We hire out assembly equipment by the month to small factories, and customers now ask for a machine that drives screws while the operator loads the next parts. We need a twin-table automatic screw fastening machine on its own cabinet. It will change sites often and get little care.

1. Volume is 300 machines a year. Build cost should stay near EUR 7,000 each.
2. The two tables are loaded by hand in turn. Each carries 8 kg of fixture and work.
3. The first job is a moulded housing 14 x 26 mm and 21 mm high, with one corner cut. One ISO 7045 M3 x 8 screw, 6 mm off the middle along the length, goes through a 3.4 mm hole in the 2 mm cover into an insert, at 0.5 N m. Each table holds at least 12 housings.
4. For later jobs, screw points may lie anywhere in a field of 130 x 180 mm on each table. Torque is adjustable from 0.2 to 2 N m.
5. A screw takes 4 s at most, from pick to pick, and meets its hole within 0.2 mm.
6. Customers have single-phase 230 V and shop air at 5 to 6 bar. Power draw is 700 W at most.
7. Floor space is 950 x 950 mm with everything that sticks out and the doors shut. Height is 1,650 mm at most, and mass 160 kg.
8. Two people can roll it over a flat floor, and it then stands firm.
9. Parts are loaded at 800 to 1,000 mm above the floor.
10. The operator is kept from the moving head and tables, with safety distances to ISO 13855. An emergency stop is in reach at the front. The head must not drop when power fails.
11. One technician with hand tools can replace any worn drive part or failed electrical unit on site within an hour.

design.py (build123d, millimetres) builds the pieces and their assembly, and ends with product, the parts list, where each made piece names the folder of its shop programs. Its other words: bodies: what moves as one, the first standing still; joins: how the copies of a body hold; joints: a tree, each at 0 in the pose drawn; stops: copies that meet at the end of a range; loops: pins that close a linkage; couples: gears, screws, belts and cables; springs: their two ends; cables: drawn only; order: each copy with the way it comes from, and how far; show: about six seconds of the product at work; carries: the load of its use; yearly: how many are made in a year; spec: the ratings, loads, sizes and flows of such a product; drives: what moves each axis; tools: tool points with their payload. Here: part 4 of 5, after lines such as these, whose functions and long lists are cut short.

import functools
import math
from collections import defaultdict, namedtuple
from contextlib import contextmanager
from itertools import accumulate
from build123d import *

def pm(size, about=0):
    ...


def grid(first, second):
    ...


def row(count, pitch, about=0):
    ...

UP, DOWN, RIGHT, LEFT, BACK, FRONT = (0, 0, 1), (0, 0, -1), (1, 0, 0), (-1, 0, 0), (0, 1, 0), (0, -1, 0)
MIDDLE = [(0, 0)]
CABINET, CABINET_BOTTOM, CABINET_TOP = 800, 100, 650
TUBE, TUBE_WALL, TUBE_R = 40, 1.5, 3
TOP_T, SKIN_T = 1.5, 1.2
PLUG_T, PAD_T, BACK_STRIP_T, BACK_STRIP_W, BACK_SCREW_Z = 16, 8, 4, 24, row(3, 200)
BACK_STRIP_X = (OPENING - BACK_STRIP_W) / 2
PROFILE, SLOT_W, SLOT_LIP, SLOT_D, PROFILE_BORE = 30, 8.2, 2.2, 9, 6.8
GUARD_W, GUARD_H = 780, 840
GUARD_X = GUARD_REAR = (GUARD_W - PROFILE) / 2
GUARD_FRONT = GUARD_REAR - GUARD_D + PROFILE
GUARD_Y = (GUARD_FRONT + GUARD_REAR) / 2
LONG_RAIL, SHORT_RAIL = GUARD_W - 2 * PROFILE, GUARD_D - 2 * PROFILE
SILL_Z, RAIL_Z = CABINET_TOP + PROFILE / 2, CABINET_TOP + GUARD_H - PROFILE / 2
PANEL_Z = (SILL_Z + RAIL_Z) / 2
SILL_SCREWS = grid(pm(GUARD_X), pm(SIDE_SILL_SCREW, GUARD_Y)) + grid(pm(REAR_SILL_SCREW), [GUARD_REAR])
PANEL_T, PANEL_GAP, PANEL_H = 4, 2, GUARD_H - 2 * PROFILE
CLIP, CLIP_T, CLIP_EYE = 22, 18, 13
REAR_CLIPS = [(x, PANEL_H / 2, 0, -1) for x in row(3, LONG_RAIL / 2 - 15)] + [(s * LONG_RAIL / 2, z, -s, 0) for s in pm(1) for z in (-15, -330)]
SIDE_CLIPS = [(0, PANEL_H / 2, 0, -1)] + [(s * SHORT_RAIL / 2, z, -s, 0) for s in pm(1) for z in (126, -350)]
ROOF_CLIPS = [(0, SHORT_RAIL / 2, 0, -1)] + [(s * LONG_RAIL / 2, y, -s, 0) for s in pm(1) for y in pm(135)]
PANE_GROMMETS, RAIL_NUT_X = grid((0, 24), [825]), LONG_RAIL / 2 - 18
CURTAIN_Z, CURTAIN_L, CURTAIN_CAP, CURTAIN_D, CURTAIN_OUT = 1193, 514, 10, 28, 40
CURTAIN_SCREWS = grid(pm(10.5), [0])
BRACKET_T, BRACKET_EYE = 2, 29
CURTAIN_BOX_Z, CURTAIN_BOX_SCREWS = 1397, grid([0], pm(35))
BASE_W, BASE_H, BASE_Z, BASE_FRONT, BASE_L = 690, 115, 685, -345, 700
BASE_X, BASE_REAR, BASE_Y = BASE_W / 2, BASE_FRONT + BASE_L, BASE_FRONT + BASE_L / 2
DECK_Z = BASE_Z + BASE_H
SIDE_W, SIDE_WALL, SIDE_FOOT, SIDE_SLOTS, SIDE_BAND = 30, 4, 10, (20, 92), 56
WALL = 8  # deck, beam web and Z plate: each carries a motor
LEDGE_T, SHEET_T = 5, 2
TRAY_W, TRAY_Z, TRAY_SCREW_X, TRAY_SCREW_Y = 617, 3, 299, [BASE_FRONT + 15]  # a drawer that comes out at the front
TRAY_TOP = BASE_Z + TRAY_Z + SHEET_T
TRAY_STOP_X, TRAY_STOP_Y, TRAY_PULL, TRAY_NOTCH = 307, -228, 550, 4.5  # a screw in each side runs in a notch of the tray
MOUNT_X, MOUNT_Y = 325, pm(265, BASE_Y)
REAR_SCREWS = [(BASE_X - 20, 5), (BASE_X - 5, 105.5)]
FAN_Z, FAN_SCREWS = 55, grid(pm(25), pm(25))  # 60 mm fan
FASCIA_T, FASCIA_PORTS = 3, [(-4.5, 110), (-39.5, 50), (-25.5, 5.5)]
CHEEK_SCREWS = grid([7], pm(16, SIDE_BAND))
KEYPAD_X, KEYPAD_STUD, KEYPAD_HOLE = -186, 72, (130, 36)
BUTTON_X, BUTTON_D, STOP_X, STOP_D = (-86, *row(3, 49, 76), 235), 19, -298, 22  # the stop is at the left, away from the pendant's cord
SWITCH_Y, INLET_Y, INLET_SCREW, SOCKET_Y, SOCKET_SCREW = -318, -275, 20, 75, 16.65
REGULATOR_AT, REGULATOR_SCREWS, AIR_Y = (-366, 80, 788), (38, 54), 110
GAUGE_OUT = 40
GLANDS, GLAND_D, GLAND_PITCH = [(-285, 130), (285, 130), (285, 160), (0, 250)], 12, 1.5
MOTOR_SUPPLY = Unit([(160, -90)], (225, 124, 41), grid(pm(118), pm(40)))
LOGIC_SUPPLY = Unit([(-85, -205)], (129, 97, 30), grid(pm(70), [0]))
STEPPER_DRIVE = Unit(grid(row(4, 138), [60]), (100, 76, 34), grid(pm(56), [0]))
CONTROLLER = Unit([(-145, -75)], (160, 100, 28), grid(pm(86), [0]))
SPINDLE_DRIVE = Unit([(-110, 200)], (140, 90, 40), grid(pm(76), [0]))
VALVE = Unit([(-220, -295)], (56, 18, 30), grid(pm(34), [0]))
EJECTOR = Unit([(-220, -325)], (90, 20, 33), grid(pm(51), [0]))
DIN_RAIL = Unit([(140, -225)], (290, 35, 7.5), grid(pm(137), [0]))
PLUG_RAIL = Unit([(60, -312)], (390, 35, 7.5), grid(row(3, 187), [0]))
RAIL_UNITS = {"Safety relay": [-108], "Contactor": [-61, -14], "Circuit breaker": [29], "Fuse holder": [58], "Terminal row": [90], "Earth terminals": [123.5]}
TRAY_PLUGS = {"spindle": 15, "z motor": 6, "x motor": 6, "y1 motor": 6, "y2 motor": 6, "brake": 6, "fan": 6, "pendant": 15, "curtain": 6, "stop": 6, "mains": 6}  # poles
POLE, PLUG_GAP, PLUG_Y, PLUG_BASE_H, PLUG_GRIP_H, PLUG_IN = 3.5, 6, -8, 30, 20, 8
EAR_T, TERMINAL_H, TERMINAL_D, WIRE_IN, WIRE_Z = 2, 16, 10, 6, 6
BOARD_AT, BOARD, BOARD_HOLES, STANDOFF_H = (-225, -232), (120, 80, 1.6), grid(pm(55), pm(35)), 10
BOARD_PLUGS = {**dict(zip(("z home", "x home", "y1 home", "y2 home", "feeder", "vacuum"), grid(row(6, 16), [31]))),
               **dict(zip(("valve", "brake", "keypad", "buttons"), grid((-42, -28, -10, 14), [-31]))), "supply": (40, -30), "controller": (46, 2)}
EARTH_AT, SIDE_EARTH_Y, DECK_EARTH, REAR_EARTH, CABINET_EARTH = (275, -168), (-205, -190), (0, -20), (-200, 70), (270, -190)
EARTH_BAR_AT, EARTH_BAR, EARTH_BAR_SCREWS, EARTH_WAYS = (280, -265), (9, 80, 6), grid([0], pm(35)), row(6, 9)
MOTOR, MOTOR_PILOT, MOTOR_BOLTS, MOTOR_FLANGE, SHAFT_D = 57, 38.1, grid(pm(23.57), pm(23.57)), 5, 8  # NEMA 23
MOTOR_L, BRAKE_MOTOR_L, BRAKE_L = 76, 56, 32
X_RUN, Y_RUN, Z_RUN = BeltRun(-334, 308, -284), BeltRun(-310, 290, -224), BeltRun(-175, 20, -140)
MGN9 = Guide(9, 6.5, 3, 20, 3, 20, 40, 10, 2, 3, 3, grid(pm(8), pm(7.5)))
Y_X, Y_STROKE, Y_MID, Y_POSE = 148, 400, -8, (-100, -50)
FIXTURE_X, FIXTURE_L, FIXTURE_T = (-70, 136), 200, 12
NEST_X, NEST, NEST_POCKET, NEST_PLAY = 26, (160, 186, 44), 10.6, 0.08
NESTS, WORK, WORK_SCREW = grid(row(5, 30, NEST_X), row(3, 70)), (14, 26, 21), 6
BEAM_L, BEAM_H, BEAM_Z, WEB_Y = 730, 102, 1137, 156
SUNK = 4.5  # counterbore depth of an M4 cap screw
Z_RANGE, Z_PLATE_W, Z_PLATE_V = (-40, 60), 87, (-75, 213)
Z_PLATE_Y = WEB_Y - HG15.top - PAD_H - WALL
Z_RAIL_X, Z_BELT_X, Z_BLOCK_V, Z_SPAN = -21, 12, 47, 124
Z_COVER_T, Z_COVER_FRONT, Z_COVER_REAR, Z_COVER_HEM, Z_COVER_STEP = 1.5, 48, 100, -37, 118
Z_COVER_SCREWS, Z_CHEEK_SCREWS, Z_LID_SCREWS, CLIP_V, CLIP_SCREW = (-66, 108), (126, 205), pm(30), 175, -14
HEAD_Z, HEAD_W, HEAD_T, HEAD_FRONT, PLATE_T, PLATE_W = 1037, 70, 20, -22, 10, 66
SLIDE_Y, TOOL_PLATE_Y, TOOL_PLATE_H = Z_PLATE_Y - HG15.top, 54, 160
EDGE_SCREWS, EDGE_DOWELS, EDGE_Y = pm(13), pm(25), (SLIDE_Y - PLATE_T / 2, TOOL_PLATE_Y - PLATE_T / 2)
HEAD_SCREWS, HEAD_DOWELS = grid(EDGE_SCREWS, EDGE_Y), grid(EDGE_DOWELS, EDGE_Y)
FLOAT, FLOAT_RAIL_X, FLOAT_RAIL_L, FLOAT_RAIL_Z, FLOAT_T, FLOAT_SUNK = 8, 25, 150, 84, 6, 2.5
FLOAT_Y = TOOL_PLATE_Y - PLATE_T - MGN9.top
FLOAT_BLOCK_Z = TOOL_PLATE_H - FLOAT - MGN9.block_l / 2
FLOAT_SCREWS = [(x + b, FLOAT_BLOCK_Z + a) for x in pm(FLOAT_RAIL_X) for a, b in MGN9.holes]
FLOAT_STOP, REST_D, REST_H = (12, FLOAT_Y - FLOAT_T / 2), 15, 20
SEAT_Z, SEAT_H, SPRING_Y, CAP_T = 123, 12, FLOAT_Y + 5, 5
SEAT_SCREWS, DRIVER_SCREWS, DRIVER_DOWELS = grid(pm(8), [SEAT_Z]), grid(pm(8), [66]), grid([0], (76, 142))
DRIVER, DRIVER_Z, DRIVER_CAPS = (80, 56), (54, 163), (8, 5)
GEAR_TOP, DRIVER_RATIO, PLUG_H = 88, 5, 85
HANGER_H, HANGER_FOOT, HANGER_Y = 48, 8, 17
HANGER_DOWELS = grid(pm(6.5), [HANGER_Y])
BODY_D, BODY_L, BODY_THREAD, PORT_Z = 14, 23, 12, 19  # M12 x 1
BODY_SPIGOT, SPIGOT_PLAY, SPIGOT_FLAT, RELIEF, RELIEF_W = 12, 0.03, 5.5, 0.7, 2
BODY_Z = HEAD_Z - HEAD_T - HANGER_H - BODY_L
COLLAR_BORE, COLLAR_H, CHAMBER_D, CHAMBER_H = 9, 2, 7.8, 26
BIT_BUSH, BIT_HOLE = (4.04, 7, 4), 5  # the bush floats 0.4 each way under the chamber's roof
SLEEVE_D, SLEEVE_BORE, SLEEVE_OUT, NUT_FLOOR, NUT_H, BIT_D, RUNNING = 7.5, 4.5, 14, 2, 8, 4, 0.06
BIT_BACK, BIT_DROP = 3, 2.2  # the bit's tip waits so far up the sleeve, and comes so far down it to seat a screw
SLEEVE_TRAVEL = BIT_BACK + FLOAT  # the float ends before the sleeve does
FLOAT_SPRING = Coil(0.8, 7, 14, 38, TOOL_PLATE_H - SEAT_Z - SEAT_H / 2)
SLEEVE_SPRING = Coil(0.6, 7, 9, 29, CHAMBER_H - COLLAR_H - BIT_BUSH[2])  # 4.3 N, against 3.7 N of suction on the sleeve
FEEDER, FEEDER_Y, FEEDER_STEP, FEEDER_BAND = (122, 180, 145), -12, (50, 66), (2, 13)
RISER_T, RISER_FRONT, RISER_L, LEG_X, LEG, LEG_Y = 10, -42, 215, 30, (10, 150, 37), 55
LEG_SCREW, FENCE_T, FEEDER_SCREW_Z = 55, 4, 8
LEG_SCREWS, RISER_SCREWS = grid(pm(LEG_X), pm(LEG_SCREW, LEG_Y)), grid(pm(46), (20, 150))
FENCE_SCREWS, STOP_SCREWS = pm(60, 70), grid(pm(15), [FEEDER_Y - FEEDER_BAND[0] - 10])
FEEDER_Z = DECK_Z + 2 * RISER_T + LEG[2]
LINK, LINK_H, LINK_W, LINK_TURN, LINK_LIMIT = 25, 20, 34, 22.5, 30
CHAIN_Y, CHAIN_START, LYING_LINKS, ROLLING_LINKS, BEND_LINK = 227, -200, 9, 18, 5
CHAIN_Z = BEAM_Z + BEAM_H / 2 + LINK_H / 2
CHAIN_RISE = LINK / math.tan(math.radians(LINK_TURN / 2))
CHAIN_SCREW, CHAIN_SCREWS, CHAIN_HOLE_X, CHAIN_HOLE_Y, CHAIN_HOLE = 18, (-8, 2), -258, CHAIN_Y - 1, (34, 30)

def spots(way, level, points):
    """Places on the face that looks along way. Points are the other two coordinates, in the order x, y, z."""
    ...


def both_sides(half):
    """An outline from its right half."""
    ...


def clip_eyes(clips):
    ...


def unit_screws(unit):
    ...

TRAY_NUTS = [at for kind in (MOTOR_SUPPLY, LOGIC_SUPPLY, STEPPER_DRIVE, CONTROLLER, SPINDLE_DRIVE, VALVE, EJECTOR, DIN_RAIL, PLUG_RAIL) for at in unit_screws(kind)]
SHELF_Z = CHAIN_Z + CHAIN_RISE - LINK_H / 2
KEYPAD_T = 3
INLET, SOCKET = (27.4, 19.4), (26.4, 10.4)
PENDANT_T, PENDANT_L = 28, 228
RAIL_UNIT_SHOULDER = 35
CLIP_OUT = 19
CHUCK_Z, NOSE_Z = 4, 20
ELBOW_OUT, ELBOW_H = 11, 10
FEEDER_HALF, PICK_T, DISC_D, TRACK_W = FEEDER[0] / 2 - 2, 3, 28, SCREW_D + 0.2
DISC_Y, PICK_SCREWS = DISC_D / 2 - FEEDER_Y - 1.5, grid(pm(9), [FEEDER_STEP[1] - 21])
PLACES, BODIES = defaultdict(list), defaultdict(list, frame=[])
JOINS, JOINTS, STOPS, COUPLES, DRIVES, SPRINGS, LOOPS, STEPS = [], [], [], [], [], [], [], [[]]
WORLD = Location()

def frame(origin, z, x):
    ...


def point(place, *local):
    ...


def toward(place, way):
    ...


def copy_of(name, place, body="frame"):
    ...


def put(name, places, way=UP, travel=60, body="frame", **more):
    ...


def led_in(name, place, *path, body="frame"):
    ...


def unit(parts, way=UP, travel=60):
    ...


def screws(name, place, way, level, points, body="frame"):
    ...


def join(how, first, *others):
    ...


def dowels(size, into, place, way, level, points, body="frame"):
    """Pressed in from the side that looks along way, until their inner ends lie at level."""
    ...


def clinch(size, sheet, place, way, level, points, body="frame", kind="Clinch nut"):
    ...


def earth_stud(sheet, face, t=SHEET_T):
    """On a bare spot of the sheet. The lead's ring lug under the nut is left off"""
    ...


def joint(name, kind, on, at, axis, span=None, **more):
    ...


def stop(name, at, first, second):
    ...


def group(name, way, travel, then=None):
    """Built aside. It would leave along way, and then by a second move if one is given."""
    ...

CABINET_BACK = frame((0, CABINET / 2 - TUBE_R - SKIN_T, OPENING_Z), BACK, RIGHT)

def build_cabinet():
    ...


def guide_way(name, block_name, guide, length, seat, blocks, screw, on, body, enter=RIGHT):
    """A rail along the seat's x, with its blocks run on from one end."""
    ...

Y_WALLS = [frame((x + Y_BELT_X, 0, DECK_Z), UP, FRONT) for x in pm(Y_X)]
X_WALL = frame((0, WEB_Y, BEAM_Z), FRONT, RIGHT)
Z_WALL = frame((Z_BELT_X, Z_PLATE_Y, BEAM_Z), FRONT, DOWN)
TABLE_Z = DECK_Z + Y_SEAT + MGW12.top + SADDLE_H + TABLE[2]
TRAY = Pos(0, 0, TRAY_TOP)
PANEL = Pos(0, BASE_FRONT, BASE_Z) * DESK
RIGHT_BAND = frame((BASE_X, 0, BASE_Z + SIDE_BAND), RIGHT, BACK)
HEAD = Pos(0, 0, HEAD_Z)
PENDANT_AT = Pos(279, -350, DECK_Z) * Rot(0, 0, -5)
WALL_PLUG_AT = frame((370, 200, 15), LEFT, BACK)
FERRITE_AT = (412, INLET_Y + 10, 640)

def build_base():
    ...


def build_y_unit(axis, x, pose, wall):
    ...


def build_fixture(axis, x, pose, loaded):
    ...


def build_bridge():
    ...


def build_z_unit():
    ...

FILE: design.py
def build_head():
    tool_face, float_face = frame((0, TOOL_PLATE_Y, HEAD_Z), FRONT, RIGHT), frame((0, FLOAT_Y, HEAD_Z), FRONT, RIGHT)
    nozzle, spring = Pos(0, 0, BODY_Z), HEAD * Pos(0, SPRING_Y, SEAT_Z + SEAT_H / 2)
    with group("head", DOWN, 8, then=(0, -160, 0)):
        head_block = put("Head block", HEAD, body="z")
        dowels("4x16", head_block, HEAD, DOWN, 6, HEAD_DOWELS, "z")
        dowels("3x10", head_block, HEAD, DOWN, 5 - HEAD_T, HANGER_DOWELS, "z")
        put("Tool plate", tool_face, body="z")
        screws("Cap screw M5x25", HEAD, DOWN, 6 - HEAD_T, [s for s in HEAD_SCREWS if s[1] < TOOL_PLATE_Y], "z")
        put("Nozzle hanger", HEAD * Pos(0, 0, -HEAD_T - HANGER_H), DOWN, 20, "z")
        screws("Cap screw M5x30", HEAD, UP, 0, [(0, HANGER_Y)], "z")
        rest = put("Float rest", HEAD * Pos(*FLOAT_STOP, 0), UP, 20, "z")
        blocks = []
        for x in pm(FLOAT_RAIL_X):
            seat = tool_face * Pos(x, FLOAT_RAIL_Z, PLATE_T) * Rot(0, 0, 90)
            blocks += guide_way("Float rail", "Float block", MGN9, FLOAT_RAIL_L, seat, [FLOAT_BLOCK_Z - FLOAT_RAIL_Z], "Cap screw M3x10", "z", "float")
        with group("float plate", FRONT, 70):
            dowels("4x10", put("Float plate", float_face, body="float"), float_face, DOWN, 10, DRIVER_DOWELS, "float")
        screws("Button screw M3x6", float_face, UP, FLOAT_T - FLOAT_SUNK, FLOAT_SCREWS, "float")  # tightened with the blocks on their rails
        with group("screwdriver", FRONT, 70):
            parts = unit([(f"Driver {name}", HEAD, "float") for name in ("motor", "shell", "top", "bottom", "gearbox", "board")]
                         + [("Driver rotor", HEAD, "spindle motor"), ("Driver spindle", HEAD, "spindle")])
            magnet = put("Bit magnet", HEAD * Pos(0, 0, NOSE_Z + 4), DOWN, 30, "spindle")
            join("glue", magnet, parts[-1])
        put("Cap screw M4x12", [HEAD * spot for spot in spots(BACK, FLOAT_Y, DRIVER_SCREWS)], BACK, 40, "float")
        with group("spring seat", UP, 60):
            seat = put("Spring seat", frame((0, FLOAT_Y, HEAD_Z + SEAT_Z), BACK, LEFT), body="float")
            join("press", put("Dowel 4x50", spring * Pos(0, 0, -SEAT_H), UP, 20, "float"), seat)
        put("Cap screw M4x16", [HEAD * spot for spot in spots(BACK, FLOAT_Y + MGN9.top - 1 - SUNK, SEAT_SCREWS)], BACK, 40, "float")
        join("magnet", magnet, put("Bit", HEAD, DOWN, 100, "spindle"))
        float_spring = put("Float spring", spring, UP, 50, "z")
        cap = put("Spring cap", HEAD * Pos(0, TOOL_PLATE_Y, TOOL_PLATE_H), UP, 20, "z")
        screws("Cap screw M4x12", HEAD, UP, TOOL_PLATE_H + CAP_T, grid(EDGE_SCREWS, [TOOL_PLATE_Y - PLATE_T / 2]), "z")
        body = put("Vacuum body", nozzle, DOWN, 50, "z")
        put("Nozzle screw", nozzle * spots(BACK, SPIGOT_FLAT + 8, [(0, BODY_L + HANGER_FOOT / 2)])[0], BACK, 20, "z")
        put("Hose elbow", nozzle * Pos(-BODY_D / 2, 0, PORT_Z), LEFT, 10, "z")  # sealed, and set upright, with thread sealant
        put("Bit bush", nozzle * Pos(0, 0, CHAMBER_H - BIT_BUSH[2]), DOWN, 45, "z")  # the sleeve's spring holds it against the roof
        sleeve_spring = put("Sleeve spring", nozzle * Pos(0, 0, COLLAR_H), DOWN, 40, "z")
        sleeve = put("Suction sleeve", nozzle, DOWN, 20, "sleeve")
        nut = put("Cap nut", nozzle, DOWN, 25, "z")
    for spot in spots(DOWN, 6 - HEAD_T, [s for s in HEAD_SCREWS if s[1] > TOOL_PLATE_Y]):
        led_in("Cap screw M5x25", HEAD * spot, (0, 0, -33), (0, 400, 0), body="z")
    joint("float", "slide", "z", point(spring), UP, (0, FLOAT))
    joint("spindle", "hinge", "float", point(HEAD), DOWN)
    joint("spindle motor", "hinge", "float", point(HEAD), DOWN)
    joint("sleeve", "slide", "z", point(nozzle), UP, (0, SLEEVE_TRAVEL))
    stop("float", 0, "Float plate-1", rest)
    stop("float", FLOAT, blocks[0], cap)
    stop("sleeve", 0, sleeve, nut)
    stop("sleeve", SLEEVE_TRAVEL, sleeve, body)
    SPRINGS.append({"copy": float_spring, "from": ["float", point(spring)], "to": ["z", point(spring, 0, 0, FLOAT_SPRING.fitted)]})
    SPRINGS.append({"copy": sleeve_spring, "from": ["sleeve", point(nozzle, 0, 0, COLLAR_H)], "to": ["z", point(nozzle, 0, 0, COLLAR_H + SLEEVE_SPRING.fitted)]})
    COUPLES.append({"follows": "spindle motor", "drive": "spindle", "ratio": DRIVER_RATIO, "between": parts[-2:], "unit": True})
    DRIVES.append({"joint": "spindle", "by": [parts[0], parts[-2]], "rated": 2, "peak": 2.4, "speed": 6000})


def chain_headings(x):
    """The way each rolling link points, in degrees, with the carriage at x."""
    start = BEND_LINK + x / 2 / LINK
    headings = [math.radians(min(max(LINK_TURN * (k + 1 - start), 0), 180)) for k in range(ROLLING_LINKS)]
    for _ in range(6):  # the bend gives a little, so that the chain's end meets the carriage
        short = (x - CHAIN_START) / LINK - LYING_LINKS - sum(map(math.cos, headings))
        low = CHAIN_RISE / LINK - sum(map(math.sin, headings))
        a, b = low / sum(math.cos(h) ** 2 * math.sin(h) for h in headings), -short / sum(math.sin(h) ** 3 for h in headings)
        headings = [h + math.sin(h) * (a * math.cos(h) + b * math.sin(h)) for h in headings]
    return [math.degrees(h) for h in headings]


def chain_angles(x):
    headings = chain_headings(x)
    return [b - a for a, b in zip([0] + headings, headings)]


def build_chain():
    start = Pos(CHAIN_START, CHAIN_Y, CHAIN_Z)
    parts = [("Chain anchor", start)] + [("Chain link", start * Pos(k * LINK, 0, 0)) for k in range(LYING_LINKS)]
    place, on = start * Pos(LYING_LINKS * LINK, 0, 0), "frame"
    for k, angle in enumerate(chain_angles(0)):
        place, body = place * Rot(0, -angle, 0), f"link {k + 1}"
        parts.append(("Chain link", place, body))
        joint(body, "hinge", on, point(place), FRONT, (round(-angle, 2), round(LINK_LIMIT - angle, 2)), limp=True)
        place, on = place * Pos(LINK, 0, 0), body
    # The links snap together, and their own stops keep the upper run straight; those stops are not drawn
    LOOPS.append({"between": [on, "x"], "at": point(place), "axis": list(BACK)})
    STEPS[-1].extend({"put": [copy_of(*part)], "in_place": "opened"} for part in parts + [("Chain head", place, "x")])
    screws("Button screw M4x6", start, UP, EAR_T - LINK_H / 2, grid([-CHAIN_SCREW], CHAIN_SCREWS))
    screws("Button screw M4x6", Pos(0, CHAIN_Y, SHELF_Z), UP, EAR_T, grid([-CHAIN_SCREW], CHAIN_SCREWS), "x")

def build_controls():
    out, inward = toward(PANEL, UP), toward(PANEL, DOWN)
    with group("fascia", FRONT, 60):
        put("Fascia", PANEL)
        keypad, mushroom = PANEL * Pos(KEYPAD_X, 0, 0), PANEL * Pos(STOP_X, 0, 0)
        unit([("Keypad", keypad), ("Keypad keys", keypad), ("Keypad display", keypad * Pos(-27, 5, KEYPAD_T))], out, 25)
        put("Nut M3", [keypad * spot for spot in spots(DOWN, -FASCIA_T, grid(pm(KEYPAD_STUD), [0]))], inward, 10)
        put("Push button", [PANEL * Pos(x, 0, 0) for x in BUTTON_X], out, 35)
        put("Button nut", [PANEL * Pos(x, 0, -FASCIA_T) for x in BUTTON_X], inward, 30)
        unit([("Stop collar", mushroom), ("Stop head", mushroom)], out, 20)
        put("Stop contacts", mushroom * Pos(0, 0, -FASCIA_T), inward, 20)
    for way in (LEFT, RIGHT):
        s, corner = way[0], Pos(0, BASE_FRONT, BASE_Z)
        put("Fascia cheek", corner * frame((s * (BASE_X + SHEET_T / 2) - SHEET_T / 2, 0, 0), RIGHT, BACK), way, 20)
        screws("Button screw M4x10", corner, way, s * (BASE_X + SHEET_T), FASCIA_PORTS)
        screws("Button screw M4x6", corner, way, s * (BASE_X + SHEET_T), CHEEK_SCREWS)
    join("snap", put("Mains switch", RIGHT_BAND * Pos(SWITCH_Y, 0, 0), RIGHT, 30), "Right side-1")
    for socket, plug, y, screw in (("Mains inlet", "Mains plug", INLET_Y, INLET_SCREW), ("Pendant socket", "Socket plug", SOCKET_Y, SOCKET_SCREW)):
        socket = put(socket, RIGHT_BAND * Pos(y, 0, 0), RIGHT, 30)
        screws("Button screw M3x6", RIGHT_BAND, UP, EAR_T, grid(pm(screw, y), [0]))
        join("press", put(plug, RIGHT_BAND * Pos(y, 0, EAR_T), RIGHT, 15), socket)  # held by its sprung contacts, and pulled by hand
    air = Pos(*REGULATOR_AT)
    unit([("Regulator", air), ("Regulator ring", air * Pos(0, 0, 18)), ("Regulator knob", air * Pos(0, 0, 30)), ("Pressure gauge", air * spots(LEFT, -GAUGE_OUT, MIDDLE)[0])], LEFT, 30)
    screws("Button screw M4x6", WORLD, LEFT, -BASE_X - EAR_T, grid(REGULATOR_SCREWS, [BASE_Z + SIDE_BAND]))
    rear = frame((0, BASE_REAR, BASE_Z), BACK, LEFT)
    with group("rear panel", BACK, 30):
        earth_stud(put("Rear panel", rear), rear * spots(DOWN, 0, [REAR_EARTH])[0])
        put("Fan", rear * spots(DOWN, 0, [(0, FAN_Z)])[0], FRONT, 20)
        screws("Button screw M4x10", rear * Pos(0, FAN_Z, 0), UP, SHEET_T, FAN_SCREWS)
    screws("Button screw M4x10", rear, UP, SHEET_T, both_sides(REAR_SCREWS))
    put("Rubber mount", spots(UP, BASE_Z, grid(pm(MOUNT_X), MOUNT_Y)), DOWN, 15)


def plug_place(name):
    """The plugs stand in a row along the tray's front edge, where a hand reaches them once the fascia is off."""
    widths, k = [poles * POLE + PLUG_GAP for poles in TRAY_PLUGS.values()], list(TRAY_PLUGS).index(name)
    return TRAY * Pos(*PLUG_RAIL.at[0], 0) * Pos(sum(widths[:k]) + (widths[k] - sum(widths)) / 2, 0, 0)


def build_drawer():
    with group("electrics", FRONT, BASE_L + 20):
        tray = put("Tray", TRAY * Pos(0, 0, -SHEET_T))
        board = TRAY * Pos(*BOARD_AT, -SHEET_T)
        clinch(4, tray, TRAY, DOWN, -SHEET_T, TRAY_NUTS)
        clinch(4, tray, TRAY, UP, 0, grid(pm(TRAY_SCREW_X), TRAY_SCREW_Y))
        join("press", tray, *put("Standoff", [board * spot for spot in spots(UP, 0, BOARD_HOLES)], DOWN, 15))
        earth_stud(tray, TRAY * Pos(*EARTH_AT, 0))
        put("Interface board", board * Pos(0, 0, STANDOFF_H))
        screws("Button screw M3x6", board, UP, STANDOFF_H + BOARD[2], BOARD_HOLES)
        for name, kind in (("Motor supply", MOTOR_SUPPLY), ("Logic supply", LOGIC_SUPPLY), ("Stepper drive", STEPPER_DRIVE), ("Motion controller", CONTROLLER),
                           ("Spindle drive", SPINDLE_DRIVE), ("Valve", VALVE), ("Ejector", EJECTOR), ("DIN rail", DIN_RAIL), ("Plug rail", PLUG_RAIL)):
            put(name, [TRAY * Pos(*at, 0) for at in kind.at])
            screws("Button screw M4x6", TRAY, UP, 1 if kind in (DIN_RAIL, PLUG_RAIL) else EAR_T, unit_screws(kind))
        for name, places in RAIL_UNITS.items():
            for x in places:
                join("clamp", put(name, TRAY * Pos(*DIN_RAIL.at[0], 0) * Pos(x, 0, 0), RIGHT, DIN_RAIL.size[0] + 20), "DIN rail-1")
        for name, poles in TRAY_PLUGS.items():
            join("clamp", put(f"Tray socket {poles}", plug_place(name), RIGHT, PLUG_RAIL.size[0] + 50), "Plug rail-1")
    screws("Button screw M3x10", WORLD, DOWN, BASE_Z, grid(pm(TRAY_STOP_X), [TRAY_STOP_Y]))
    screws("Button screw M4x8", WORLD, DOWN, BASE_Z, grid(pm(TRAY_SCREW_X), TRAY_SCREW_Y))
    for poles in sorted(set(TRAY_PLUGS.values())):
        for plug in put(f"Tray plug {poles}", PLACES[f"Tray socket {poles}"], UP, PLUG_IN + 4):
            join("press", plug, plug.replace("plug", "socket"))  # held by its sprung contacts, and pulled by hand


def build_riser():
    put("Riser foot", Pos(0, 0, DECK_Z))
    screws("Button screw M5x16", WORLD, UP, DECK_Z + RISER_T, RISER_SCREWS)
    put("Riser leg", [Pos(x, LEG_Y, DECK_Z + RISER_T) for x in pm(LEG_X)])
    put("Riser top", Pos(0, 0, FEEDER_Z - RISER_T))
    screws("Cap screw M5x50", WORLD, UP, FEEDER_Z - 6, LEG_SCREWS)
    put("Feeder stop", Pos(0, STOP_SCREWS[0][1], FEEDER_Z))
    screws("Cap screw M4x20", WORLD, UP, FEEDER_Z + RISER_T, STOP_SCREWS)


def build_feeder():
    feeder, (back, low) = Pos(0, FEEDER_Y, FEEDER_Z), FEEDER_STEP
    counter = feeder * spots(FRONT, back, [(32, 112)])[0]
    unit([("Feeder body", feeder), ("Feeder lid", feeder), ("Feeder pick plate", feeder), ("Feeder disc", feeder * Pos(0, DISC_Y, low)), ("Feeder counter", counter), ("Feeder display", counter * Pos(0, 7, 1))]
         + [("Feeder side", feeder * Pos(x, 0, 0)) for x in pm(FEEDER_HALF + 1)] + [("Feeder sensor", feeder * Pos(x, -FEEDER_Y, low)) for x in pm(26)], BACK, 380)
    screws("Button screw M3x6", feeder, FRONT, -PICK_T, PICK_SCREWS)
    join("rests", "Feeder lid-1", "Feeder body-1")
    join("glue", "Feeder counter-1", "Feeder body-1", "Feeder display-1")  # a self-adhesive membrane panel
    for way in (LEFT, RIGHT):
        s = way[0]
        put("Feeder fence", frame(((s * (FEEDER[0] + FENCE_T) - FENCE_T) / 2, 0, FEEDER_Z), RIGHT, BACK), BACK, 380)
        screws("Button screw M4x12", Pos(0, 0, FEEDER_Z), way, s * (FEEDER[0] / 2 + FENCE_T), grid(FENCE_SCREWS, (-RISER_T / 2, FEEDER_SCREW_Z)))


def guard_member(name, place, length, nuts=()):
    """A rail with a button head in each end, which slides in a post's slot."""
    with group(f"{name.lower()} {len(PLACES[name]) + 1}", UP, 40):
        put(name, place)
        for x in nuts:
            face = place * spots(FRONT, -PROFILE / 2, [(x, 0)])[0]
            put("Slot nut", face, LEFT if x < 0 else RIGHT, 40)
            put("Slot screw", face * Pos(0, 0, 8 - SLOT_D), FRONT, 15)
        for way in (LEFT, RIGHT):
            screws("Button screw M8x20", place, way, way[0] * (length / 2 + SLOT_LIP), MIDDLE)


def guard_pane(name, middle, clips, side=1):
    """middle: the frame's middle plane; the pane lies on the given side of it."""
    for x, y, a, b in clips:
        foot = middle * frame((x, y, 0), (a, b, 0), (-b, a, 0))
        clip = put("Panel clip", foot, toward(foot, UP), 10, turn={"at": point(foot), "axis": toward(foot, UP), "angle": 90})
        # A cam on the clip's foot draws it against the slot's lips
        members = [(f"{kind}-{k + 1}", place.inverse() * foot) for kind in ("Guard post", "Long rail", "Short rail") for k, place in enumerate(PLACES[kind])]
        join("clamp", clip, min(members, key=lambda m: math.hypot(m[1].position.Y, m[1].position.Z))[0])
    put(name, middle * Pos(0, 0, side * (CLIP_T + PANEL_T) / 2 - PANEL_T / 2), toward(middle, (0, 0, side)), 60)
    screws("Button screw M5x16", middle, (0, 0, side), side * (CLIP_T / 2 + PANEL_T), clip_eyes(clips))


CURTAIN_Y = GUARD_FRONT - PROFILE / 2 - CURTAIN_OUT


def build_sills():
    guard_member("Rear sill", Pos(0, GUARD_REAR, SILL_Z), LONG_RAIL)
    for x in pm(GUARD_X):
        guard_member("Side sill", Pos(x, GUARD_Y, SILL_Z) * Rot(0, 0, 90), SHORT_RAIL)
    screws("Cap screw M5x25", WORLD, UP, CABINET_TOP + PROFILE - SLOT_D, SILL_SCREWS)


def build_guard():
    across, face = Rot(0, 0, 90), GUARD_FRONT - PROFILE / 2
    corners = grid(pm(GUARD_X), (GUARD_FRONT, GUARD_REAR))
    posts = put("Guard post", [frame((x, y, PANEL_Z), RIGHT, UP) for x, y in corners], UP, 60)
    guard_member("Long rail", Pos(0, GUARD_FRONT, RAIL_Z), LONG_RAIL, pm(RAIL_NUT_X))
    guard_member("Long rail", Pos(0, GUARD_REAR, RAIL_Z), LONG_RAIL)
    for x in pm(GUARD_X):
        guard_member("Short rail", Pos(x, GUARD_Y, RAIL_Z) * across, SHORT_RAIL)
    eyes = grid(pm(GUARD_X), pm(CURTAIN_L / 2 + BRACKET_EYE, CURTAIN_Z))
    box = frame((GUARD_W / 2, GUARD_FRONT, CURTAIN_BOX_Z), RIGHT, BACK)
    put("Slot nut", [spot * across for spot in spots(FRONT, face, eyes) + [box * Pos(*at, 0) for at in CURTAIN_BOX_SCREWS]], UP, 630)
    for post, cap in zip(posts, put("Post cap", spots(UP, CABINET_TOP + GUARD_H, corners), UP, 15)):
        join("press", cap, post)  # the peg has crush ribs
    guard_pane("Rear pane", frame((0, GUARD_REAR, PANEL_Z), BACK, LEFT), REAR_CLIPS)
    for name, s in zip(("Side pane", "Right pane"), pm(1)):
        guard_pane(name, frame((s * GUARD_X, GUARD_Y, PANEL_Z), RIGHT, BACK), SIDE_CLIPS, s)
    for grommet in put("Pane grommet", spots(RIGHT, GUARD_X + CLIP_T / 2 + PANEL_T, PANE_GROMMETS), RIGHT, 15):
        join("snap", grommet, "Right pane-1")
    guard_pane("Roof pane", Pos(0, GUARD_Y, RAIL_Z), ROOF_CLIPS)
    for x in pm(GUARD_X):
        bar = Pos(x, CURTAIN_Y, CURTAIN_Z)
        ends = [bar * Rot(0, turn, 0) * Pos(0, 0, CURTAIN_L / 2) for turn in (180, 0)]
        for end in ends:
            put("Curtain bracket", end * Pos(0, CURTAIN_OUT, 0), FRONT, 50)
            screws("Button screw M5x10", end, FRONT, CURTAIN_OUT - BRACKET_T, [(0, BRACKET_EYE)])
            if end is ends[0]:
                unit([(part, bar * Rot(0, 0, 180 * (x > 0))) for part in ("Curtain bar", "Curtain lens")] + [("Curtain plug cap", ends[0]), ("Curtain cap", ends[1])])
            screws("Button screw M3x8", end, UP, BRACKET_T, CURTAIN_SCREWS)
    put("Curtain box", box, RIGHT, 20)
    screws("Cap screw M5x10", box, UP, 2, CURTAIN_BOX_SCREWS)


def build_machine():
    build_cabinet()
    build_sills()
    join("rests", put("Pendant cradle", Pos(29, -305, CABINET_TOP) * Rot(0, 0, 4), UP, 30), "Cabinet top-1")
    with group("benchtop unit", UP, 60):
        build_base()
        build_riser()
        for axis, x, pose, wall in zip(("y1", "y2"), pm(Y_X), Y_POSE, Y_WALLS):
            build_y_unit(axis, x, pose, wall)
        build_bridge()
        build_z_unit()
        build_head()
        build_chain()
        build_feeder()
        for axis, x, pose in zip(("y1", "y2"), pm(Y_X), Y_POSE):
            build_fixture(axis, x, pose, loaded=x < 0)
        build_drawer()
        build_controls()
    for x, y in grid(pm(MOUNT_X), MOUNT_Y):
        led_in("Hex bolt M8x20", spots(DOWN, CABINET_TOP - TOP_T - PAD_T, [(x, y)])[0], (0, 0, -2 * TUBE), (0, CABINET, 0))
    put("Cabinet back", CABINET_BACK, BACK, 20)
    screws("Button screw M4x6", CABINET_BACK, UP, SKIN_T, grid(pm(BACK_STRIP_X), BACK_SCREW_Z))
    build_guard()
    pendant = unit([("Pendant", PENDANT_AT), ("Pendant keys", PENDANT_AT), ("Pendant display", PENDANT_AT * Pos(0, 180, PENDANT_T))], UP, 15)
    join("rests", pendant[0], "Deck-1")
    put("Wall plug", WALL_PLUG_AT, RIGHT, 130)
    put("Ferrite", Pos(*FERRITE_AT), RIGHT, 30)


def work_cycle():
    """Two screws are picked and seated on the left table, while the empty right one goes out to be loaded."""
    show, rest = [], chain_angles(0)
    pick = FEEDER_Z + FEEDER_STEP[1] + PICK_T + 0.5 - (BODY_Z - SLEEVE_OUT)
    touch = TABLE_Z + FIXTURE_T + NEST[2] - NEST_POCKET + WORK[2] - (BODY_Z - SLEEVE_OUT)
    clear, lean = Z_RANGE[1] - 15, 2

    def traverse(start, end):
        count = math.ceil(abs(end - start) / 10)
        for k in range(1, count + 1):
            x = end if k == count else round((start + (end - start) * k / count) / 10) * 10
            links = {f"link {n + 1}": round(a - b, 3) for n, (a, b) in enumerate(zip(chain_angles(x), rest))}
            show.append({"move": {"x": x, **links}, "seconds": 0.03, "steady": True})

    for k, (x, y) in enumerate((NESTS[2], NESTS[-3])):
        show.append({"move": {"z": pick}, "seconds": 0.3})
        show.append({"move": {"z": clear}, "seconds": 0.3})
        show.append({"move": {"y1": y + WORK_SCREW - Y_POSE[0], "y2": Y_MID - Y_STROKE / 2 - Y_POSE[1]}, "seconds": 0.6})
        traverse(0, -Y_X - x)
        show.append({"move": {"z": touch}, "seconds": 0.3})
        show.append({"move": {"z": touch - BIT_DROP - lean, "sleeve": BIT_DROP + lean, "float": lean, "spindle": 1800 * (k + 1)}, "seconds": 0.5})
        show.append({"move": {"z": touch, "sleeve": 0, "float": 0}, "seconds": 0.1})
        show.append({"move": {"z": clear}, "seconds": 0.3})
        traverse(-Y_X - x, 0)
    return show + [{"move": {"y1": 0, "y2": 0, "z": 0}, "seconds": 0.6}]


# Cables and hoses

CABLES, BEAM_FLOOR = [], BEAM_Z - 36
OVER_UNITS, UNDER_DECK = 80, 98  # heights in the base: the tray's own leads slide out below the fixed ones
SHEATH, GREY_SHEATH, HOSE, EARTH = "black rubber", "grey plastic", "#cfe6ee plastic", "#7ab030 plastic"


def run(d, corners, body="frame", radius=0):
    """Points and directions along straight legs, with bends of over three diameters."""
    corners, radius = [Vector(c) for c in corners], radius or 3.2 * d
    legs = [b - a for a, b in zip(corners, corners[1:])]
    through = [(corners[0], legs[0])]
    for corner, before, after in zip(corners[1:], legs, legs[1:]):
        back = radius * math.tan(math.radians(before.get_angle(after)) / 2)
        through += [(corner - before.normalized() * back, before), (corner + after.normalized() * back, after)]
    return [[body, [round(c, 2) for c in at], [round(c, 4) for c in way.normalized()]] for at, way in through + [(corners[-1], legs[-1])]]


def cable(d, through, finish=SHEATH):
    CABLES.append({"d": d, "finish": finish, "through": through})


def terminal(kind, number, copy=0):
    """A terminal of a unit on the tray, and the point before it where its lead turns up."""
    (x, y), (length, w, _) = kind.at[copy], kind.size
    x, z = row(8, (length - 24) / 8, x)[number], TRAY_TOP + WIRE_Z
    return [(x, y - w / 2 + WIRE_IN, z), (x, y - w / 2 - 24, z)]


def rail_terminal(name, side, offset=0, copy=0):
    x, y = DIN_RAIL.at[0]
    return [(x + RAIL_UNITS[name][copy] + offset, y + 32 * side, TRAY_TOP + RAIL_UNIT_SHOULDER)]


def tray_plug(name, offset=0):
    return [tuple(point(plug_place(name), offset, PLUG_Y, PLUG_BASE_H + PLUG_GRIP_H))]


def tray_socket(name, offset=0):
    return [tuple(point(plug_place(name), offset, 16, PLUG_BASE_H))]


def earth_way(number):
    return [(EARTH_BAR_AT[0], EARTH_BAR_AT[1] + EARTH_WAYS[number], DECK_Z - WALL - EARTH_BAR[2])]


def under_gland(x, y):
    """Down out of a gland, and up again to the deck."""
    return [(x, y, DECK_Z - 50), (x - 40, y, DECK_Z - 50), (x - 100, y - 40, BASE_Z + UNDER_DECK)]


def air_port(kind, number):
    (x, y), (length, _, h) = kind.at[0], kind.size
    return [(row(3, length / 3, x)[number], y, TRAY_TOP + h)]


def board_plug(name):
    x, y = BOARD_PLUGS[name]
    return [(BOARD_AT[0] + x, BOARD_AT[1] + y, BASE_Z + TRAY_Z + STANDOFF_H + BOARD[2])]


def across(start, end, height):
    """From one end to the other at a height over the base's bottom."""
    z = BASE_Z + height
    middle = [(*at[:2], z) for at in (start[-1], end[-1]) if abs(at[2] - z) > 1]
    return start + middle + end[::-1]


def lead(d, start, end, height, finish=GREY_SHEATH):
    cable(d, run(d, across(start, end, height)), finish)


def up_the_bridge(start, y, inner=0):
    """From a plug along the deck's underside, then through the left side and upright onto the beam's floor."""
    x, low = -BASE_X - 12 + inner, BASE_Z + SIDE_BAND
    return across(start, [(-BASE_X + 150, y, BASE_Z + UNDER_DECK)], UNDER_DECK) + [(-BASE_X + 70, y, low), (x, y, low), (x, y, BEAM_FLOOR)]


def to_the_head(d, start, y, lane):
    """On through the beam and the drag chain, in the given lane."""
    floor, lying = BEAM_FLOOR, CHAIN_START + LYING_LINKS * LINK
    corners = up_the_bridge(start, y) + [(-318, y, floor), (CHAIN_HOLE_X, CHAIN_Y + lane, floor), (CHAIN_HOLE_X, CHAIN_Y + lane, CHAIN_Z), (lying - LINK / 2, CHAIN_Y + lane, CHAIN_Z)]
    return run(d, corners) + [[f"link {k + 1}", point(place, LINK / 2, lane, 0), toward(place, RIGHT)] for k, place in enumerate(PLACES["Chain link"][LYING_LINKS:])]


def lay_head_cables():
    top, ring = CHAIN_Z + CHAIN_RISE, Vector(-Z_PLATE_W / 2 - Z_COVER_T - CLIP_OUT, Z_PLATE_Y + WALL / 2, BEAM_Z + CLIP_V)
    leave = lambda lane: (-LINK / 2, CHAIN_Y + lane, top)
    plug = HEAD_Z + DRIVER_Z[1] + DRIVER_CAPS[1] + PLUG_H
    eye = ring + (2.5, 0, 2)
    cable(7, to_the_head(7, tray_plug("spindle"), 178.5, -9) + run(7, [leave(-9), (eye.X, CHAIN_Y - 9, top), eye + (0, 35, 0), eye + (0, -8, 0)], "x")
          + [["x", [-102, 52, 1338], [-0.1, -0.6, 0.8]], ["float", [-52, 16, 1366], [0.95, -0.3, 0]], ["float", [0, 0, plug + 14], list(DOWN)], ["float", [0, 0, plug], list(DOWN)]])
    eye, elbow = ring + (-3, 0, -2.5), (-BODY_D / 2 - ELBOW_OUT, 0, BODY_Z + PORT_Z + ELBOW_H)
    cable(4, to_the_head(4, air_port(EJECTOR, 0), 184.5, -3) + run(4, [leave(-3), (eye.X - 2, CHAIN_Y - 3, top), eye + (0, 35, 0), eye + (0, -30, 0), (-62, 55, 1265)], "x", 20)
          + run(4, [(-50, -20, 1190), (-40, -35, 1160), (-17, -35, 1075), (elbow[0], -29, 1010), (elbow[0], 0, 988), elbow], "z", 25), HOSE)
    under, motor = BEAM_Z + Z_COVER_STEP - 14, BEAM_Z - Z_RUN.motor - MOTOR / 2
    cable(6, to_the_head(6, tray_plug("z motor"), 190, 2.5)
          + run(6, [leave(2.5), (-42, CHAIN_Y + 2.5, top), (-42, CHAIN_Y + 2.5, under), (Z_BELT_X, 150, under), (Z_BELT_X, 150, motor)], "x"))
    brake = (Z_BELT_X, Z_PLATE_Y + WALL + BRAKE_MOTOR_L + BRAKE_L / 2)
    cable(3, to_the_head(3, tray_plug("brake"), 204, 11.2)
          + run(3, [leave(11.2), (-42, CHAIN_Y + 11.2, top), (-42, CHAIN_Y + 11.2, under - 12), (*brake, under - 12), (*brake, motor + 1.5)], "x"))
    switch = Vector(point(Z_WALL, Z_RUN.sensor, 0, 0))
    cable(3, to_the_head(3, board_plug("z home"), 195, 8)
          + run(3, [leave(8), (-42, CHAIN_Y + 8, top), (-42, CHAIN_Y + 8, under - 7), (switch.X, 128, under - 7), switch + (0, 24, 0), switch], "x"))
    motor = (X_RUN.motor + MOTOR / 2, 200, BEAM_Z + 8)
    cable(6, run(6, up_the_bridge(tray_plug("x motor"), 199.5) + [(-280, 200, BEAM_FLOOR), (-280, 200, motor[2]), motor]))
    switch = Vector(point(X_WALL, X_RUN.sensor, 0, 0))
    cable(3, run(3, up_the_bridge(board_plug("x home"), 178.5, 7) + [(switch.X, 178.5, BEAM_Z - 33), (switch.X, 178.5, switch.Z), switch]))


def lay_curtain_cables():
    """Both bars are plugged into the junction box, and one lead goes from there to the tray."""
    end, outside = CURTAIN_Z - CURTAIN_L / 2 - 40, GUARD_W / 2 + 14
    left, right = [[(s * GUARD_X, CURTAIN_Y, end), (s * GUARD_X, CURTAIN_Y, 870), (s * 345, CURTAIN_Y + 8, 822), (s * 322, -45, 816)] for s in pm(1)]
    left += [(*GLANDS[0], 820), (*GLANDS[0], DECK_Z - 46), (*GLANDS[1], DECK_Z - 46), (*GLANDS[1], 825)]
    box = Vector(GUARD_W / 2 + 8, GUARD_FRONT, CURTAIN_BOX_Z - 43)
    for start, (y, z), lane in zip((right, left), PANE_GROMMETS, (0, 8)):
        cable(4.5, run(4.5, start + [(325, y, z), (outside, y, z), (outside, y, 1200), box + (0, lane, -40), box + (0, lane, 0)]))
    down = [tuple(box + (0, -8, 0)), (box.X, box.Y - 8, 900), (408, -62, 850), (400, -88, 808), (340, -78, 806), (*GLANDS[2], 818)]
    lead(4, down + under_gland(*GLANDS[2]), tray_plug("curtain"), UNDER_DECK, "#4a4560 plastic")


def lay_outside_cables():
    x, y = GLANDS[3]
    lead(5, [(x, FEEDER_Y + FEEDER[1], FEEDER_Z + 25), (x, y, FEEDER_Z + 25)] + under_gland(x, y), board_plug("feeder"), UNDER_DECK, SHEATH)
    band, (x, y, z) = BASE_Z + SIDE_BAND, FERRITE_AT
    cable(5, run(5, [point(PENDANT_AT, -14, -34, 13), point(PENDANT_AT, -14, -70, 13), (300, -422, 700), (378, -395, 690), (375, -160, 695), (353, -95, band), (353, SOCKET_Y - SOCKET[0] / 2, band)], radius=26))
    cable(6, run(6, [(BASE_X + 40, INLET_Y, band), (420, INLET_Y, band), (x, y, z + 30), (x, y, z - 35), (408, 60, 300), point(WALL_PLUG_AT, 0, 0, -50), point(WALL_PLUG_AT)], radius=28))


def inside(y, depth):
    return [point(RIGHT_BAND, y, 0, -depth), point(RIGHT_BAND, y, 0, -depth - 18)]


def lay_base_cables():
    """From the fixed machine to the plugs and push fittings at the tray's front."""
    behind = lambda x, depth: [point(PANEL, x, 0, -depth), point(PANEL, x, 0, -depth - 14)]
    cable(5, run(5, inside(INLET_Y, 26) + [point(RIGHT_BAND, SWITCH_Y + 5, 0, -44), point(RIGHT_BAND, SWITCH_Y + 5, 0, -22)]))
    lead(5, inside(SWITCH_Y - 5, 22), tray_plug("mains", -4), 92, SHEATH)
    lead(5, inside(SOCKET_Y, 14), tray_plug("pendant"), UNDER_DECK)
    for offset, colour in ((-1, "red plastic"), (1, BLACK)):
        lead(1.5, [(27 + offset, BASE_REAR - y, BASE_Z + FAN_Z + 20) for y in (15, 40)], tray_plug("fan", 2 * offset), UNDER_DECK, colour)
    for k, wall in enumerate(Y_WALLS):
        motor = Vector(point(wall, Y_RUN.motor + MOTOR / 2, 0, 50 - BASE_H))
        lead(6, tray_plug(f"y{k + 1} motor"), [tuple(motor), tuple(motor + (0, -22, 0))], UNDER_DECK, SHEATH)
        lead(3, [point(wall, Y_RUN.sensor, 0, 0)], board_plug(f"y{k + 1} home"), 92)
    for x, depth, end in [(x, 28, board_plug("buttons")) for x in BUTTON_X] + [(KEYPAD_X, 16, board_plug("keypad"))]:
        lead(3, behind(x, depth), end, behind(x, depth)[1][2] - BASE_Z)
    contacts = behind(STOP_X, 41)
    x, y, _ = tray_plug("stop")[0]
    lead(3, contacts + [tuple(Vector(contacts[1]) + (0, 25, 0))], tray_plug("stop") + [(x, y, BASE_Z + 84), (x, y + 25, BASE_Z + 84)], 84)
    outlet, band = (REGULATOR_AT[0], AIR_Y, REGULATOR_AT[2] - 14), BASE_Z + SIDE_BAND
    lead(6, [outlet, (outlet[0], AIR_Y, band), (-BASE_X + 40, AIR_Y, band), (-BASE_X + 40, VALVE.at[0][1], band)], air_port(VALVE, 0), SIDE_BAND, HOSE)


def lay_tray_cables():
    """These ride on the tray."""
    relay, contactor = functools.partial(rail_terminal, "Safety relay"), functools.partial(rail_terminal, "Contactor")
    lead(5, tray_socket("mains", -4), rail_terminal("Circuit breaker", -1), 60, SHEATH)
    lead(5, rail_terminal("Circuit breaker", 1, 9), terminal(LOGIC_SUPPLY, 7), OVER_UNITS, SHEATH)
    lead(5, rail_terminal("Circuit breaker", 1, -4), contactor(1, 0, 1), 60, SHEATH)
    lead(5, contactor(-1, 0, 1), contactor(-1), 60, SHEATH)
    lead(5, contactor(1), terminal(MOTOR_SUPPLY, 3), 66, SHEATH)
    for k in range(2):
        lead(3, relay(-1, 18 - 6 * k), contactor(-1, -15, k), 52 + 16 * k)
    lead(6, terminal(MOTOR_SUPPLY, 7), rail_terminal("Fuse holder", 1), 62)
    lead(6, rail_terminal("Fuse holder", -1), rail_terminal("Terminal row", -1, 10), 62)
    for k, axis in enumerate(("z", "x", "y1", "y2")):
        lead(4, rail_terminal("Terminal row", 1, 5 * k - 15), terminal(STEPPER_DRIVE, 7, k), 74)
        lead(4, terminal(CONTROLLER, 2 + k), terminal(STEPPER_DRIVE, 4, k), 60)
        lead(6, terminal(STEPPER_DRIVE, 0, k), tray_socket(axis + " motor"), OVER_UNITS, SHEATH)
    lead(4, rail_terminal("Terminal row", 1, 8), terminal(SPINDLE_DRIVE, 7), 68)
    lead(4, terminal(CONTROLLER, 1), terminal(SPINDLE_DRIVE, 4), 63)
    lead(7, terminal(SPINDLE_DRIVE, 0), tray_socket("spindle"), OVER_UNITS, SHEATH)
    lead(4, terminal(LOGIC_SUPPLY, 1), terminal(CONTROLLER, 6), 45)
    lead(4, terminal(LOGIC_SUPPLY, 0), board_plug("supply"), 45)
    lead(3, terminal(LOGIC_SUPPLY, 5), relay(-1, -18), 54)
    lead(3, terminal(LOGIC_SUPPLY, 4), tray_socket("curtain", -4), 48)
    for offset, number, colour in ((-2, 2, "red plastic"), (2, 3, BLACK)):
        lead(1.5, terminal(LOGIC_SUPPLY, number), tray_socket("fan", offset), 44, colour)
    lead(5, terminal(CONTROLLER, 0), board_plug("controller"), 48)
    lead(5, tray_socket("pendant"), terminal(CONTROLLER, 7), OVER_UNITS)
    lead(3, board_plug("brake"), relay(-1, -12), 58)
    for name, offset in (("brake", -6), ("curtain", 0), ("stop", 6)):
        lead(3, tray_socket(name, 4), relay(-1, offset), 56)
    lead(3, relay(1), terminal(CONTROLLER, 6), 52)
    for kind, name in ((VALVE, "valve"), (EJECTOR, "vacuum")):
        x, y, z = air_port(kind, 1)[0]
        lead(3, [(x + kind.size[0] / 6, y, z - 8)], board_plug(name), 60)
    lead(6, air_port(VALVE, 1), air_port(EJECTOR, 2), 60, HOSE)


def lay_earth_leads():
    block_at, (side_y, under_y), (x, z) = functools.partial(rail_terminal, "Earth terminals"), SIDE_EARTH_Y, REAR_EARTH
    ends = [tray_plug("mains", 6), inside(INLET_Y + 8, 26), *([(s * MOUNT_X, side_y, BASE_Z + SIDE_FOOT + 2)] for s in pm(1)),
            [(*DECK_EARTH, DECK_Z - WALL - 2)], [(-x, BASE_REAR - y, BASE_Z + z) for y in (8, 40)]]
    for k, end in enumerate(ends):
        lead(3, earth_way(k), end, 90, EARTH)
    lead(3, tray_socket("mains", 6), block_at(-1), 54, EARTH)
    lead(3, block_at(1), [(*EARTH_AT, TRAY_TOP + 8)], 52, EARTH)
    lead(3, [(MOUNT_X, under_y, BASE_Z - 2)], [(*CABINET_EARTH, CABINET_TOP + 8)], -15, EARTH)


def lay_cables():
    lay_head_cables()
    lay_curtain_cables()
    lay_outside_cables()
    lay_base_cables()
    lay_tray_cables()
    lay_earth_leads()


# What each piece is

STEEL, SHEET, STAINLESS, TURNING, RACE = "mild steel S235", "steel DC01", "stainless steel 304", "stainless steel 303", "bearing steel 100Cr6"
PLATE, EXTRUDED, BENDING, ACETAL = "aluminium 6061-T6", "aluminium 6063-T6", "aluminium 5052-H32", "acetal (POM)"
PAINT, SILVER, BRIGHT, ZINC, BLACK = "#c9c8cc paint", "aluminium", "stainless steel", "zinc steel", "black plastic"
BLUE_PANE, KEY_BLUE, SCREEN = "#0a8fc4 clear", "#2f8fe6 plastic", "#5d6878 plastic"
FOOT, CASTER = "levelling foot 80, M16 x 100", "swivel caster 63, plate 94 x 78"
CURTAIN = "safety light curtain 480 mm, type 4, 14 mm resolution, 10 ms, 24 V 5 W"
KEYPAD, PENDANT = "program keypad with display 24 V", "teach pendant with 320 x 240 screen 24 V"
MUSHROOM = "emergency stop button 22 mm, head 40"
AIR_SET = "filter regulator G1/4, 10 bar, with gauge and bracket"
STEPPER = "stepper motor NEMA 23 x 76, 2 N m, 4 A"
BRAKE_STEPPER = "stepper motor NEMA 23 x 56, 1.2 N m, 3 A, with 24 V power-off brake of 1.3 N m"
CHAIN = "drag chain 16 x 26, pitch 25, with end brackets and strain relief combs"
SCREWDRIVER = "servo screwdriver 48 V 200 W, 0.2 to 2 N m, with encoder, 5:1 planetary gearbox and magnetic bit holder"
SCREW_FEEDER = "rotary screw feeder for 3 mm screws, with counter, 24 V 10 W"
HINGE, LATCH = "stop hinge 30 x 34, 100 degrees", "spring-loaded fixture latch"
SHAPES = {}


def made(material, finish=None, **more):
    return {"material": material, "finish": finish or material, **more}


def bought(name, finish, material=None, **more):
    return {"bought": name, "finish": finish, **({"material": material} if material else {}), **more}


def fine_thread(male, d, start, end):
    return {"male": male, "d": d, "pitch": 1, "from": [0, 0, start], "to": [0, 0, end]}


PIECES = {
    "Cabinet post": made(STEEL, PAINT),
    "Bottom rail": made(STEEL, PAINT),
    "Top rail": made(STEEL, PAINT),
    "Door rail": made(STEEL, PAINT),
    "Foot plug": made(STEEL, PAINT),
    "Caster plate": made(STEEL, PAINT),
    "Cabinet top": made(SHEET, PAINT),
    "Cabinet panel": made(SHEET, PAINT),
    "Cabinet back": made(SHEET, PAINT),
    "Back strip": made(STEEL, PAINT),
    "Mount pad": made(STEEL, PAINT),
    "Pivot block": made(STEEL, PAINT),
    "Cabinet floor": made(SHEET, PAINT),
    "Left door": made(SHEET, PAINT),
    "Right door": made(SHEET, PAINT),
    "Pendant cradle": made(SHEET, "black paint"),
    "Guard post": made(EXTRUDED, SILVER),
    "Long rail": made(EXTRUDED, SILVER),
    "Short rail": made(EXTRUDED, SILVER),
    "Rear sill": made(EXTRUDED, SILVER),
    "Side sill": made(EXTRUDED, SILVER),
    "Rear pane": made("acrylic", BLUE_PANE),
    "Side pane": made("acrylic", BLUE_PANE),
    "Roof pane": made("acrylic", BLUE_PANE),
    "Curtain bracket": made(STAINLESS),
    "Left side": made(EXTRUDED, SILVER),
    "Right side": made(EXTRUDED, SILVER),
    "Deck": made(PLATE, SILVER),
    "Fascia": made(EXTRUDED, "#e4e4ea paint"),
    "Fascia cheek": made(STAINLESS),
    "Rear panel": made(SHEET, PAINT),
    "Tray": made("galvanised steel DX51D", "zinc steel"),
    "Interface board": made("FR4", "green plastic"),
    "Idler wheel": made(PLATE),
    "Idler fork": made(PLATE),
    "Tension block": made(PLATE),
    "Belt grip": made(PLATE),
    "Grip spacer": made(PLATE),
    "Grip arm": made(PLATE),
    "Home flag": made(STAINLESS),
    "Y bed": made(EXTRUDED, SILVER),
    "Y cover": made(EXTRUDED, SILVER),
    "Y cap": made(STAINLESS),
    "Saddle": made(PLATE, SILVER),
    "Table": made(PLATE, SILVER),
    "Fixture plate": made(ACETAL, BLACK),
    "Nest": made(ACETAL, "#efe2c0 plastic"),
    "Hinge post": made(ACETAL, BLACK),
    "Latch post": made(ACETAL, BLACK),
    "Fixture lid": made("acrylic", "clear"),
    "Presser": made("acrylic", "clear"),
    "Upright": made(PLATE, SILVER),
    "Upright cover": made(BENDING, SILVER),
    "Beam": made(EXTRUDED, SILVER),
    "Beam end": made(PLATE, SILVER),
    "Slot filler": made(PLATE, SILVER),
    "Beam cover": made(EXTRUDED, SILVER),
    "Motor hatch": made(BENDING, SILVER),
    "X carriage": made(PLATE, SILVER),
    "Z plate": made(PLATE, SILVER),
    "Z slide": made(PLATE, SILVER),
    "Z cover": made(BENDING, SILVER),
    "Z cheek": made(BENDING, SILVER),
    "Z guard": made(STAINLESS),
    "Z lid": made(STAINLESS),
    "Chain bracket": made(STAINLESS),
    "Head block": made(PLATE, SILVER),
    "Tool plate": made(PLATE, SILVER),
    "Float plate": made(PLATE, SILVER),
    "Spring seat": made(PLATE),
    "Spring cap": made(PLATE, SILVER),
    "Float spring": made(STAINLESS),
    "Sleeve spring": made(STAINLESS),
    "Nozzle hanger": made(PLATE, SILVER),
    "Vacuum body": made(TURNING, threads=[fine_thread(True, BODY_THREAD, 0, NUT_H - 2)]),
    "Suction sleeve": made(TURNING),
    "Cap nut": made("brass C360", "chrome", threads=[fine_thread(False, BODY_THREAD, NUT_H, 0)]),
    "Riser foot": made(PLATE, SILVER),
    "Riser leg": made(PLATE, SILVER),
    "Riser top": made(PLATE, SILVER),
    "Feeder fence": made(PLATE, SILVER),
    "Feeder stop": made(PLATE, SILVER),
    "Stop block": made(PLATE),
    "Door strike": made(SHEET, PAINT),
    "Right pane": made("acrylic", BLUE_PANE),
    "Foot pad": bought(FOOT, BLACK, "PA6"),
    "Foot stem": bought(FOOT, ZINC, STEEL),
    "Foot locknut": {"bought": "ISO4035 M16"},
    "Caster top": bought(CASTER, ZINC, grams=200),
    "Caster fork": bought(CASTER, ZINC, STEEL),
    "Braked fork": bought(CASTER, ZINC, STEEL),
    "Caster wheel": bought(CASTER, "#8a1f24 plastic", "PA6"),
    "Door pivot": bought("concealed door pivot: hexagon bolt M6 with a 5 mm pin", ZINC, STEEL),
    "Door spacer": bought("nylon spacer 5.2 x 10 x 3", "white plastic", "PA6"),
    "Door catch": bought("double magnetic door catch", "white plastic", "ABS"),
    "Door pull": bought("snap-in flush door pull 112 x 42", "#a9adb5 plastic", "ABS"),
    "Clinch nut M5": {"bought": "CLINCH M5"},
    "Clinch nut M4": {"bought": "CLINCH M4"},
    "Post cap": bought("end cap for 30 x 30 profile", BLACK, "PA6"),
    "Panel clip": bought("quarter-turn panel clip for slot 8, with M5 nut", "#3d86b8 plastic", "PC"),
    "Slot nut": bought("slot nut M5 for slot 8", ZINC, STEEL),
    "Double slot nut": bought("slot nut bar 2 x M8 for slot 8", ZINC, STEEL),
    "Curtain bar": bought(CURTAIN, "#e8b400 paint", grams=420),
    "Curtain lens": bought(CURTAIN, "#301418 plastic", "PC"),
    "Curtain cap": bought(CURTAIN, BLACK, "PA6"),
    "Curtain plug cap": bought(CURTAIN, BLACK, "PA6"),
    "Curtain box": bought("light curtain junction box 24 V", BLACK, "ABS"),
    "Rubber mount": bought("bobbin mount 30 x 35, M8 male and female, steel ends", "black rubber", grams=60),
    "Cable gland": {"bought": "GLAND M12"},
    "Side grommet": bought("grommet edge strip, 145 long", BLACK, "PVC"),
    "Beam grommet": bought("grommet edge strip, 120 long", BLACK, "PVC"),
    "Wire grommet": bought("push-in rubber grommet 6.6 x 3", "black rubber", "rubber CR"),
    "Hose grommet": bought("snap-in grommet 14 x 8, for 4 mm", BLACK, "PA6"),

    "Pane grommet": bought("snap-in grommet 14 x 5, for 4 mm", BLACK, "PA6"),
    "Lip plug": bought("hole plug 14, for 3 mm", "#c4c6cc plastic", "PA6"),
    "Hole plug": bought("hole plug 14, for 4 mm", "#c4c6cc plastic", "PA6"),
    "Keypad": bought(KEYPAD, BLACK, grams=120),
    "Keypad keys": bought(KEYPAD, KEY_BLUE),
    "Keypad display": bought(KEYPAD, SCREEN),
    "Nut M3": {"bought": "ISO4032 M3"},
    "Nut M4": {"bought": "ISO4032 M4"},
    "Push button": bought("metal push button 19 mm, 24 V 2 A", "chrome", grams=22),
    "Button nut": bought("panel nut M19 x 1", "chrome", "brass C360"),
    "Stop head": bought(MUSHROOM, "#d8303c plastic"),
    "Stop collar": bought(MUSHROOM, "#e89a1c plastic"),
    "Stop contacts": bought("contact block 2 NC with ring nut, 24 V 6 A", BLACK),
    "Mains switch": bought("snap-in rocker switch, two poles, 250 V 16 A", BLACK),
    "Mains inlet": bought("IEC C14 inlet with fuse, 250 V 6 A", BLACK),
    "Mains plug": bought("IEC C13 cord plug 250 V 10 A", BLACK),
    "Wall plug": bought("moulded mains plug with earth pin, 250 V 10 A", BLACK),
    "Ferrite": bought("ferrite sleeve 15 x 30, moulded on the cord", BLACK, grams=15),
    "Pendant socket": bought("D-sub 15 panel socket", ZINC),
    "Socket plug": bought("D-sub 15 angled plug", BLACK),
    "Pendant": bought(PENDANT, BLACK, grams=520),
    "Pendant keys": bought(PENDANT, KEY_BLUE),
    "Pendant display": bought(PENDANT, "#2c4658 plastic"),
    "Motor supply": bought("power supply 230 V to 48 V 600 W", SILVER, grams=950),
    "Logic supply": bought("power supply 230 V to 24 V 100 W", SILVER, grams=340),
    "Stepper drive": bought("microstepping drive 48 V 5.6 A", BLACK, grams=250),
    "Motion controller": bought("four-axis motion controller 24 V 10 W", "#39424e paint", grams=450),
    "Spindle drive": bought("screwdriver servo controller 48 V 8 A", "#39424e paint", grams=500),
    "Valve": bought("3/2 solenoid valve 24 V 2 W with push fittings", SILVER, grams=60),
    "Ejector": bought("vacuum ejector -85 kPa with filter and vacuum switch 24 V", "#4a76a8 plastic", grams=90),
    "DIN rail": bought("DIN rail 35 x 7.5 x 290", ZINC, STEEL),
    "Plug rail": bought("DIN rail 35 x 7.5 x 390", ZINC, STEEL),
    "Tray socket 6": bought("plug-in terminal block, 6 poles, 500 V 13 A, rail clip", "grey plastic", grams=25),
    "Tray socket 15": bought("plug-in terminal block, 15 poles, 500 V 13 A, rail clip", "grey plastic", grams=60),
    "Tray plug 6": bought("coded terminal plug, 6 poles, 500 V 13 A, finger-safe", "green plastic", grams=12),
    "Tray plug 15": bought("coded terminal plug, 15 poles, 500 V 13 A, finger-safe", "green plastic", grams=30),
    "Safety relay": bought("two-channel safety relay 24 V, 10 ms, 2 instant and 3 delayed NO contacts 6 A, rail clip", "#e8b400 plastic", grams=300),
    "Contactor": bought("mini contactor 230 V 9 A, 24 V coil, with mirror contact, rail clip", "grey plastic", grams=180),
    "Fuse holder": bought("fuse holder 10 x 38 with fuse 16 A, 250 V DC, rail clip", "white plastic", grams=60),
    "Earth bar": bought("earth terminal bar, 6 ways", "brass", "brass C360"),
    "Terminal row": bought("terminal blocks 8 x 2.5 mm2, rail clip", "grey plastic", grams=110),
    "Circuit breaker": bought("circuit breaker, two poles, 230 V 6 A, rail clip", "white plastic", grams=200),
    "Earth terminals": bought("earth terminal blocks 4 x 2.5 mm2, rail clip", "#7ab030 plastic", grams=70),
    "Standoff": {"bought": "STANDOFF M3x10"},
    "Earth stud": {"bought": "STUD M4x10"},
    "Toothed washer": bought("toothed lock washer DIN 6798 M4", ZINC, STEEL),
    "Fan": bought("fan 60 x 15, 24 V 2 W", BLACK),
    "Regulator": bought(AIR_SET, "#2a2c30 paint", grams=240),
